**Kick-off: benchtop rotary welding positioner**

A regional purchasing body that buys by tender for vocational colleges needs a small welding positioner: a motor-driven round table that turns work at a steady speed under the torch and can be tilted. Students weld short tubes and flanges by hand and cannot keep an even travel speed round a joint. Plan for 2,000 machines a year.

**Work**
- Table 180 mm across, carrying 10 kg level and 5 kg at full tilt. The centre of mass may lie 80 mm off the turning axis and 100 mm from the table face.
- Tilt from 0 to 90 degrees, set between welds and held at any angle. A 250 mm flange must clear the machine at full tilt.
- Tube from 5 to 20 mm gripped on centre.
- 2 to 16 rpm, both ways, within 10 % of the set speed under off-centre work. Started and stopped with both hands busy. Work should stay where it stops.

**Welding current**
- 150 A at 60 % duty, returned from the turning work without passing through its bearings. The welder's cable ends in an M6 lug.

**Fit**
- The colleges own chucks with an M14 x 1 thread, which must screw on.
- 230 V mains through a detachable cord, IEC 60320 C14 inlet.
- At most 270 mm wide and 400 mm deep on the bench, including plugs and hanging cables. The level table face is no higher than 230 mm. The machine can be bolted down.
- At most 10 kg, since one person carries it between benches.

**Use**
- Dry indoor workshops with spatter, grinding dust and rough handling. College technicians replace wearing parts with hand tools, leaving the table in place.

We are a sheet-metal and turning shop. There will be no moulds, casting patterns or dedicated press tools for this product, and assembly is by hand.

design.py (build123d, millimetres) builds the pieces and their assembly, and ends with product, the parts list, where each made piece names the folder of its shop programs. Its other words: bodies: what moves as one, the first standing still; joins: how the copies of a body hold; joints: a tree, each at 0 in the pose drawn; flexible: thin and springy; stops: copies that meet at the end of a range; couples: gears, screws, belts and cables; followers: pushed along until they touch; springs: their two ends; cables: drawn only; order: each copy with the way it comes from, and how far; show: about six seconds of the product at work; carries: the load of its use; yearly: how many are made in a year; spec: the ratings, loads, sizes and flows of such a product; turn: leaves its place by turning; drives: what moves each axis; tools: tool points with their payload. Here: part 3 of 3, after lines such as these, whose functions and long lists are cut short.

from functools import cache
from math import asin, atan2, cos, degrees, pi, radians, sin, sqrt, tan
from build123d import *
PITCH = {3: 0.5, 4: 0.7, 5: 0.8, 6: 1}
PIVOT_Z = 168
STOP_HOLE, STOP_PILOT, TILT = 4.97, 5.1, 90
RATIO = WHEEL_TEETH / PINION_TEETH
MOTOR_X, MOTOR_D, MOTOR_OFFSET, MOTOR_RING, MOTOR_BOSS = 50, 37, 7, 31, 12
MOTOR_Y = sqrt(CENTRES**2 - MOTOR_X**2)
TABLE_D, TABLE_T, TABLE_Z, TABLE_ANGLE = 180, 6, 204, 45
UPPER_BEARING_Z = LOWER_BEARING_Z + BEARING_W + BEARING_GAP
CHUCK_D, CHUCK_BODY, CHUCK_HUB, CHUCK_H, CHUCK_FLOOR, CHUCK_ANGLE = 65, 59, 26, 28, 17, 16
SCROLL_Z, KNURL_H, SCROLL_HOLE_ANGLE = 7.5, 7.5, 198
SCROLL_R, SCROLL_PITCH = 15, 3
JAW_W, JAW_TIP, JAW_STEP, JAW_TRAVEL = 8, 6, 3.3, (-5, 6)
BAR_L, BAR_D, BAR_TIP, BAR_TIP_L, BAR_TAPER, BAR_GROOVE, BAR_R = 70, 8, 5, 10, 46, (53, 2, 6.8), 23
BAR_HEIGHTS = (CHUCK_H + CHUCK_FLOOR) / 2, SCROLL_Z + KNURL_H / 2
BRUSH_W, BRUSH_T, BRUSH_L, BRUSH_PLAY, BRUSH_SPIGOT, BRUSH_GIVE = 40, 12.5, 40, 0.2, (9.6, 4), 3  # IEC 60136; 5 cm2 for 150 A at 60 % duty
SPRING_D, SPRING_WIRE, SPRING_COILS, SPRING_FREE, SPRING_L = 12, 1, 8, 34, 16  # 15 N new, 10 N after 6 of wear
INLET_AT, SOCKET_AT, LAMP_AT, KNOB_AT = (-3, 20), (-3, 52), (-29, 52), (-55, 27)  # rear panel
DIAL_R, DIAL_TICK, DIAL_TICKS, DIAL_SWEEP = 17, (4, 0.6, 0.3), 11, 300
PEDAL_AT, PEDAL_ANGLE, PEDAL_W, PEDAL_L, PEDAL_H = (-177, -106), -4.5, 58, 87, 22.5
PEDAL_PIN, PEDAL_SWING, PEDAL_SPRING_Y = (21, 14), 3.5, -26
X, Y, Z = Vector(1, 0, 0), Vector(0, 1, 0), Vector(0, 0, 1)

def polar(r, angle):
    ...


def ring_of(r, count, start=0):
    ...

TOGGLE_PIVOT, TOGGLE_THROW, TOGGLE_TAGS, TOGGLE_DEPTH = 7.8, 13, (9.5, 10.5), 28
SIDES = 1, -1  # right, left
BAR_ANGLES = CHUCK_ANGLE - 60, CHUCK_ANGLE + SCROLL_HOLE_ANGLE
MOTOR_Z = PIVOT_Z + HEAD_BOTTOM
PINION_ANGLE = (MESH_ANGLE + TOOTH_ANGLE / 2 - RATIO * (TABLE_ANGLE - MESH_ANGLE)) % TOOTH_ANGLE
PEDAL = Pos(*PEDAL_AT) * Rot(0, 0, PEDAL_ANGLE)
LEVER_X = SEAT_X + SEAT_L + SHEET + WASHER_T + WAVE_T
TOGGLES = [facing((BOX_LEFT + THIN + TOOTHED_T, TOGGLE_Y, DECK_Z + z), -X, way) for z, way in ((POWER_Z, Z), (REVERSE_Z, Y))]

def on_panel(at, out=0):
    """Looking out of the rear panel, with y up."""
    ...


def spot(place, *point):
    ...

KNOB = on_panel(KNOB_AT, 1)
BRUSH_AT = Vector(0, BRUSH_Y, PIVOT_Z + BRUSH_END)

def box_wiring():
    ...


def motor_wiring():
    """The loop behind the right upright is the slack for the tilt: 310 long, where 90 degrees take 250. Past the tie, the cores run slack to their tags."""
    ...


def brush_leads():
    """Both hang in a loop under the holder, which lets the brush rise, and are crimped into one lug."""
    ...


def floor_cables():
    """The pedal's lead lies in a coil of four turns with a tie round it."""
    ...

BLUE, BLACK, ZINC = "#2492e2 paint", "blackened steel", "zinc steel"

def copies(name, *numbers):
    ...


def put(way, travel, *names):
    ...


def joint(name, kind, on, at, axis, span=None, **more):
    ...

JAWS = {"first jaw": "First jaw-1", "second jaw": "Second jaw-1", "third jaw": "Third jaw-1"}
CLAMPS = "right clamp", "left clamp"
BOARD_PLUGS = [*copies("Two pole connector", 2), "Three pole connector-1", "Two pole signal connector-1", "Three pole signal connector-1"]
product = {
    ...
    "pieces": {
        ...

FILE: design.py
        "Box screw": {"bought": "ISO7045 M4x8"},
        "Terminal screw": {"bought": "ISO7045 M4x12", "finish": ZINC},
        "Earth screw": {"bought": "ISO7045 M4x12", "finish": ZINC},
        "Terminal nut": {"bought": "ISO4032 M4"},
        "Earth nut": {"bought": "ISO4032 M4"},
        "Lug nut": {"bought": "ISO4032 M4"},
        "Inlet nut": {"bought": "ISO10511 M3"},
    },
    "bodies": {
        "frame": [],
        "head": ["Head housing-1", "Motor bracket-1", *copies("Trunnion", 2), *copies("Stop dowel", 2), *copies("Trunnion screw", 10),
                 *copies("Clamp washer", 2), *copies("Lever washer", 2), *copies("Wave washer", 2), "Bearing boss-1", *copies("Boss washer", 4), *copies("Boss screw", 4),
                 *copies("Bearing outer ring", 2), "Outer spacer-1", "Bore circlip-1",
                 "Gear motor-1", *copies("Motor washer", 3), *copies("Motor lock washer", 3), *copies("Motor screw", 3), "Cable tie-1", *copies("Tag sleeve", 2),
                 "Pinion cover-1", *copies("Pinion cover screw", 2), "Wheel cover-1", *copies("Wheel cover nut", 3), *copies("Wheel cover screw", 3),
                 "Return terminal-1", *copies("Insulating bush", 2), *copies("Insulating washer", 2), *copies("Terminal screw", 2), *copies("Terminal washer", 2),
                 *copies("Terminal nut", 2), "Brush lug-1", "Return bolt-1", "Return nut-1",
                 "Brush holder-1", *copies("Holder nut", 2), *copies("Holder screw", 2), "Holder lid-1", *copies("Lid screw", 4), "Brush spring-1"],
        "table": ["Spindle-1", *copies("Bearing inner ring", 2), "Inner spacer-1", "Shaft circlip-1", "Key-1", "Gear wheel-1", "End plate-1", "Wheel screw-1",
                  "Table-1", *copies("Table screw", 3), "Chuck body-1", "Scroll retainer-1"],
        "motor": ["Motor shaft-1", "Pinion-1", "Set screw-1"],
        "brush": ["Brush-1"],
        **{name: [f"Lever stud-{k}", f"Clamp lever-{k}"] for k, name in enumerate(CLAMPS, 1)},  # pulled outward, a handle turns freely on its stud
        "scroll": ["Scroll ring-1"],
        **{name: [copy] for name, copy in JAWS.items()},
        "body bar": ["Tommy bar-1"],
        "scroll bar": ["Tommy bar-2"],
        "power": ["Toggle lever-1"],
        "direction": ["Toggle lever-2"],
        "speed": ["Potentiometer shaft-1", "Speed knob-1", "Knob cap-1"],
        "pedal": ["Pedal treadle-1", "Pedal tread-1"],
        "cord": ["Cord connector-1"],
    },
    "joins": [
        ["Motor bracket-1", "Head housing-1", "weld"],  # two MAG seams from below, dressed flush where the motor sits
        *[[copy, "Head housing-1", "press"] for copy in copies("Holder nut", 2)],
        *[[copy, "Wheel cover-1", "press"] for copy in copies("Wheel cover nut", 3)],
        *[[copy, "Box body-1", "press"] for copy in copies("Cover nut", 4) + copies("Box nut", 4) + copies("Standoff", 4)],
        ["Earth stud-1", "Left upright-1", "press"],  # clinched into bare steel: its hole is masked for the coat
        *[[f"Stop dowel-{k}", f"Trunnion-{k}", "press"] for k in (1, 2)],
        *[[copy, "Spindle-1", "press"] for copy in copies("Bearing inner ring", 2)],  # m5; the outer rings push into their H7 bore
        ["Wheel screw-1", "Spindle-1", "glue"],  # thread locker, which a key undoes
        ["Set screw-1", "Pinion-1", "glue"],  # thread locker
        *[[copy, "Speed board-1", "solder"] for copy in BOARD_PLUGS],  # only the headers: their plugs pull out
        ["Speed knob-1", "Potentiometer shaft-1", "press"],
        ["Lamp lens-1", "Lamp-1", "press"],
        ["Pedal tread-1", "Pedal treadle-1", "glue"],
        ["Cord grip-1", "Box body-1", "snap"],
        ["Cable tie-1", "Gear motor-1", "tie"],
        *[[copy, "Gear motor-1", "press"] for copy in copies("Tag sleeve", 2)],  # shrunk on over the soldered tags
    ],
    "joints": [
        # A quarter turn frees the head; the wave washers still press, and keep the levers where they were left.
        joint("tilt", "hinge", "frame", Z * PIVOT_Z, X, (0, TILT), moves="head", holds_by=["Trunnion-1", "Pivot seat-1"], after={name: 90 for name in CLAMPS}),
        joint("turn", "hinge", "head", Z * UPPER_BEARING_Z, Z, moves="table"),
        joint("motor", "hinge", "head", (MOTOR_X, MOTOR_Y, MOTOR_Z), Z),
        joint("brush", "slide", "head", BRUSH_AT, -Z, (0, BRUSH_GIVE)),
        *[joint(name, "screw", "head", (s * LEVER_X, 0, PIVOT_Z), X * s, (0, 14 * 360), pitch=PITCH[6], comes_out=True) for s, name in zip(SIDES, CLAMPS)],
        joint("scroll", "hinge", "table", Z * (TABLE_Z + SCROLL_Z), Z, [-360 * mm / SCROLL_PITCH for mm in JAW_TRAVEL[::-1]], holds_by=["Scroll ring-1", "Chuck body-1"]),
        *[joint(name, "slide", "table", (x, y, TABLE_Z + BAR_HEIGHTS[0]), Vector(x, y).normalized(), JAW_TRAVEL) for name, (x, y) in zip(JAWS, ring_of(BAR_R, 3, CHUCK_ANGLE))],
        *[joint(name, "slide", on, (*polar(BAR_R, a), TABLE_Z + z), (*polar(1, a), 0), (0, 15), loose=True)
          for name, on, a, z in zip(("body bar", "scroll bar"), ("table", "scroll"), BAR_ANGLES, BAR_HEIGHTS)],
        *[joint(name, "hinge", "frame", spot(place, 0, 0, TOGGLE_PIVOT), place.y_axis.direction, (0, 2 * TOGGLE_THROW), holds_by=[f"Toggle lever-{k}", f"Toggle switch-{k}"])
          for k, name, place in zip((1, 2), ("power", "direction"), TOGGLES)],
        joint("speed", "hinge", "frame", KNOB.position, -Y, (-DIAL_SWEEP / 2, DIAL_SWEEP / 2)),
        joint("pedal", "hinge", "frame", spot(PEDAL, 0, *PEDAL_PIN), PEDAL.x_axis.direction, (0, PEDAL_SWING)),
        joint("cord", "slide", "frame", on_panel(INLET_AT).position, Y, (0, 20), loose=True),
    ],
    "stops": [
        *[{"joint": "tilt", "at": angle, "between": ["Stop dowel-1", "Pivot seat-1"]} for angle in (0, TILT)],
        *[{"joint": "pedal", "at": angle, "between": ["Pedal treadle-1", "Pedal base-1"]} for angle in (0, PEDAL_SWING)],
    ],
    "couples": [
        {"follows": "motor", "drive": "turn", "ratio": -RATIO, "between": ["Pinion-1", "Gear wheel-1"]},
        *[{"follows": name, "drive": "scroll", "ratio": -SCROLL_PITCH / 360, "between": [copy, "Scroll ring-1"]} for name, copy in JAWS.items()],
    ],
    "followers": [{"joint": "brush", "between": ["Brush-1", "Table-1"], "toward": -1}],
    "springs": [
        {"copy": "Brush spring-1", "from": ["brush", list(BRUSH_AT)], "to": ["head", list(BRUSH_AT - Z * SPRING_L)]},
        {"copy": "Pedal spring-1", "from": ["frame", list(spot(PEDAL, 0, PEDAL_SPRING_Y, 4.5))], "to": ["pedal", list(spot(PEDAL, 0, PEDAL_SPRING_Y, PEDAL_H - 1.2))]},
    ],
    # 0.75 N m rated and 1.03 at the current limit, x 5.5 x 0.9, less 0.3 N m of brush drag; 88 rpm / 5.5 = 16 rpm
    "drives": [{"joint": "turn", "by": ["Gear motor-1", "Motor shaft-1"], "rated": 3.4, "peak": 4.8, "speed": 96, "brake": False}],
    "tools": [{"on": "Chuck body-1", "at": [0, 0, TABLE_Z + CHUCK_H], "payload_kg": 10}],  # level; 5 kg at full tilt
    # Mains, 110 or 230 V, 0.7 A at most: cord, inlet, fuse in the live core, both poles of the power toggle, supply.
    # Earth: from the inlet to the box's earth screw, and on to the supply and the left upright's stud. Toothed washers on bare patches bond cover and base.
    # 24 V, 1.1 A: from the supply to the board, which feeds the lamp and makes 5 V, 9 mA for its regulator and the pedal.
    # Motor, 0.83 A, limited to 1.1 A: bridge on the board, direction toggle with crossed links, two-core cable through cord grip and tie.
    # The bridge drives and brakes, and the board makes up for the winding's voltage drop, so that the set speed holds under off-centre work.
    # Potentiometer: three wires to the board. Pedal: lead, plug, socket and two wires; it feeds the potentiometer, and released, the bridge shorts the motor.
    # There is no holding brake, encoder or stop button: the power toggle cuts the drive. Gearhead and brush hold about 1 N m at rest
    # (5 kg tilted, 20 off centre); 2 N m creeps at about 1 rpm against the shorted motor, so such work takes a counterweight.
    # Welding current, 150 A at 60 % duty: table, brush under its bare rim, two leads, lug and return terminal, all insulated from the head from the brush on.
    "cables": [*box_wiring(), *motor_wiring(), *brush_leads(), *floor_cables()],
    "order": [
        {"put": ["Base-1"]},
        {"group": "brush set", "steps": [  # built lying on its back; on its free spring the brush is still guided by 14
            {"put": ["Brush holder-1"]},
            put(Y, 15, "Brush spring-1"),
            {"put": ["Brush-1"], "path": [[0, 0, SPRING_FREE - SPRING_L + BRUSH_SPIGOT[1]], [0, 15, 0]]},
            put(Y, 10, "Holder lid-1"),
            put(Y, 12, *copies("Lid screw", 4)),
        ]},
        {"group": "wheel cover", "steps": [
            {"put": ["Wheel cover-1"]},
            put(Y, 5, *copies("Wheel cover nut", 1, 2)),
            put(X, 5, "Wheel cover nut-3"),
        ]},
        {"group": "head", "steps": [
            {"put": ["Head housing-1"]},
            put(-Z, 10, "Motor bracket-1"),
            {"put": copies("Holder nut", 2), "path": [[0, -40, 0], [0, 0, -25]]},
            *[step for k, s in enumerate(SIDES, 1) for step in (
                put(X * s, 10, f"Trunnion-{k}"), put(X * s, 18, f"Stop dowel-{k}"), put(X * s, 20, *copies("Trunnion screw", *range(5 * k - 4, 5 * k + 1))))],
            put(Z, 30, "Bearing boss-1"),
            *[put(-Z, 40, *copies(name, 4)) for name in ("Boss washer", "Boss screw")],
            put(Z, 35, "Bearing outer ring-1", "Bearing inner ring-1"),
            put(Z, 25, "Outer spacer-1", "Inner spacer-1"),
            put(Z, 20, "Bearing outer ring-2", "Bearing inner ring-2"),
            put(Z, 10, "Bore circlip-1"),
            put(Z, 50, "Spindle-1"),  # pressed against a sleeve under the lower inner ring
            put(-Z, 20, "Shaft circlip-1"),
            put((*polar(1, TABLE_ANGLE), 0), 8, "Key-1"),
            put(-Y, 8, "Insulating bush-1"),
            put(-Z, 35, "Insulating bush-2"),
            put(-Z, 40, "Return terminal-1"),
            *[put(way * s, 15, f"{name}-{k}") for k, way in ((1, Y), (2, Z))
              for name, s in (("Insulating washer", 1), ("Terminal screw", 1), ("Terminal washer", -1), ("Terminal nut", -1))],
            put(-Z, 25, "Gear wheel-1"),
            put(-Z, 10, "End plate-1"),
            put(-Z, 15, "Wheel screw-1"),
            put(-Z, 30, "Gear motor-1", "Motor shaft-1"),
            *[put(Z, 40, *copies(name, 3)) for name in ("Motor washer", "Motor lock washer", "Motor screw")],
            put(Z, 35, "Pinion-1"),
            put((*polar(1, PINION_ANGLE), 0), 25, "Set screw-1"),  # then the backlash is set, and the motor's screws are tightened
            put(Z, 10, "Pinion cover-1"),
            put(Z, 10, *copies("Pinion cover screw", 2)),
            put(-Z, 20, "@wheel cover"),
            put(-Y, 10, *copies("Wheel cover screw", 1, 2)),
            put(-X, 10, "Wheel cover screw-3"),
            put(-Z, 10, *copies("Tag sleeve", 2)),
            put(-Z, 25, "Cable tie-1"),
            put(Y, 15, "@brush set"),  # to change the brush, these two screws and the return bolt come out; the table stays on
            put(Y, 35, *copies("Holder screw", 2)),
            put(-Y, 10, "Brush lug-1"),
            put(-Y, 22, "Return bolt-1"),
            put(Y, 20, "Return nut-1"),
        ]},
        *[{"group": f"{name} side", "steps": [
            {"put": [f"{name} upright-1"]},
            *([put(-X, 12, "Earth stud-1")] if name == "Left" else []),
            put(X * -s, 10, f"Pivot seat-{k}"),
            put(X * s, 10, *copies("Lock washer", 3 * k - 2, 3 * k - 1, 3 * k)),
            put(X * s, 12, *copies("Seat screw", 3 * k - 2, 3 * k - 1, 3 * k)),
        ]} for k, s, name in zip((1, 2), SIDES, ("Right", "Left"))],
        {"group": "board", "steps": [{"put": ["Speed board-1"]}, put(Z, 10, *BOARD_PLUGS)]},
        {"group": "box", "steps": [
            {"put": ["Box body-1"]},
            put(Y, 5, *copies("Cover nut", 1, 2)),
            put(-Z, 5, *copies("Cover nut", 3, 4)),
            put(-Z, 10, *copies("Standoff", 4)),
            {"put": copies("Box nut", 4), "path": [[0, 0, 10], [0, -10, 0], [0, 0, 65]]},
            put(X, 12, "Earth screw-1", "Cord grip-1"),
            *[put(-X, 12, copy) for copy in ("Earth washer-1", "Earth nut-1", "Earth lug-1", "Earth lug-2", "Earth lock washer-1", "Lug nut-1")],
            put(Y, 30, "Mains inlet-1"),
            put(Y, 12, *copies("Inlet screw", 2)),
            {"put": copies("Inlet nut", 2), "path": [[0, -15, 0], [0, 0, 60]]},
            put(Y, 30, "Lamp-1", "Lamp lens-1"),
            put(-Y, 25, "Lamp nut-1"),
            put(-Y, 20, "Pedal socket-1"),
            put(-Y, 20, "Potentiometer-1", "Potentiometer shaft-1"),
            put(Y, 20, "Socket nut-1", "Potentiometer nut-1"),
            put(Y, 20, "Speed knob-1", "Knob cap-1"),
        ]},
        put(Z, 20, "@box"),
        *[put(-Z, 10, *copies(name, 4)) for name in ("Box washer", "Box screw")],
        put(-X, 30, "@Left side"),
        put(Z, 10, *copies("Foot washer", 3, 4)),
        put(Z, 20, *copies("Foot screw", 3, 4)),
        put(-Z, 15, *copies("Deck nut", 3, 4)),
        *[put(X, 12, copy) for copy in ("Earth washer-2", "Earth lug-3", "Earth lock washer-2", "Lug nut-2")],
        *[{"group": f"toggle {k}", "steps": [{"put": [f"Toggle switch-{k}", f"Toggle lever-{k}"]}, put(-X, 25, f"Toothed washer-{k}")]} for k in (1, 2)],
        *[{"put": [f"@toggle {k}"], "path": [[30, 0, 0], [0, 0, 65]]} for k in (2, 1)],
        put(-X, 30, *copies("Toothed washer", 3, 4)),
        put(-X, 30, *copies("Toggle nut", 2)),
        put(Z, 75, "@board"),
        put(Z, 75, *copies("Board screw", 4)),
        {"put": ["Fuse holder-1"], "path": [[2, 0, 0], [0, -10, 0], [0, 0, 20]]},
        *[put(-X, 10, copy) for copy in ("Fuse washer-1", "Fuse screw-1")],
        put(Z, 75, "Power supply-1", "Terminal cover-1"),
        *[put(-Z, 10, *copies(name, 2)) for name in ("Supply washer", "Supply lock washer", "Supply screw")],
        put(-Y, 130, "Box cover-1"),
        *[put(way, 10, *copies(name, *pair)) for way, pair in ((-Y, (1, 2)), (Z, (3, 4))) for name in ("Cover washer", "Cover screw")],
        put(X, 20, "@head"),
        put(X, 30, "@Right side"),
        put(Z, 10, *copies("Foot washer", 1, 2)),
        put(Z, 20, *copies("Foot screw", 1, 2)),
        *[step for k, s in enumerate(SIDES, 1) for step in (
            *[put(X * s, 10, f"{name} washer-{k}") for name in ("Clamp", "Lever", "Wave")], put(X * s, 20, f"Lever stud-{k}", f"Clamp lever-{k}"))],
        put(-Z, 15, *copies("Deck nut", 1, 2)),  # once the levers have drawn both cones home
        put(Z, 25, "Table-1"),  # it presses the brush down
        put(Z, 15, *copies("Table screw", 3)),
        put(Z, 20, "Chuck body-1", "Scroll ring-1", "Scroll retainer-1", *JAWS.values()),
        *[put((*polar(1, a), 0), 15, f"Tommy bar-{k}") for k, a in enumerate(BAR_ANGLES, 1)],
        put(Y, 20, "Pedal plug-1", "Cord connector-1"),
        put(Z, 30, "Mains plug-1", "Plug contacts-1"),
        put(Z, 30, "Pedal base-1", "Pedal treadle-1", "Pedal tread-1", "Pedal pin-1", "Pedal spring-1"),
    ],
    "show": [
        {"move": {"scroll": -360}, "seconds": 0.8},
        {"move": {name: 90 for name in CLAMPS}, "seconds": 0.4},
        {"move": {"tilt": 60}, "seconds": 1.2},
        {"move": {name: 0 for name in CLAMPS}, "seconds": 0.4},
        {"move": {"power": 2 * TOGGLE_THROW, "speed": DIAL_SWEEP / 2}, "light": True, "seconds": 0.4},
        {"move": {"pedal": PEDAL_SWING}, "seconds": 0.2},
        {"move": {"turn": 360}, "seconds": 3.75, "steady": True},
        {"move": {"pedal": 0}, "seconds": 0.2},
    ],
    "carries": [{"on": ["Table-1"], "newtons": 100}],
    "spec": {
        "grams": 7600,
        "volts": 230,
        "watts": 20,
        "loads": [{"joint": "tilt", "newton_metres": 8}, {"joint": "turn", "newton_metres": 3.9}],
        "mates": [["Spindle-1", "M14x1"]],
    },
}
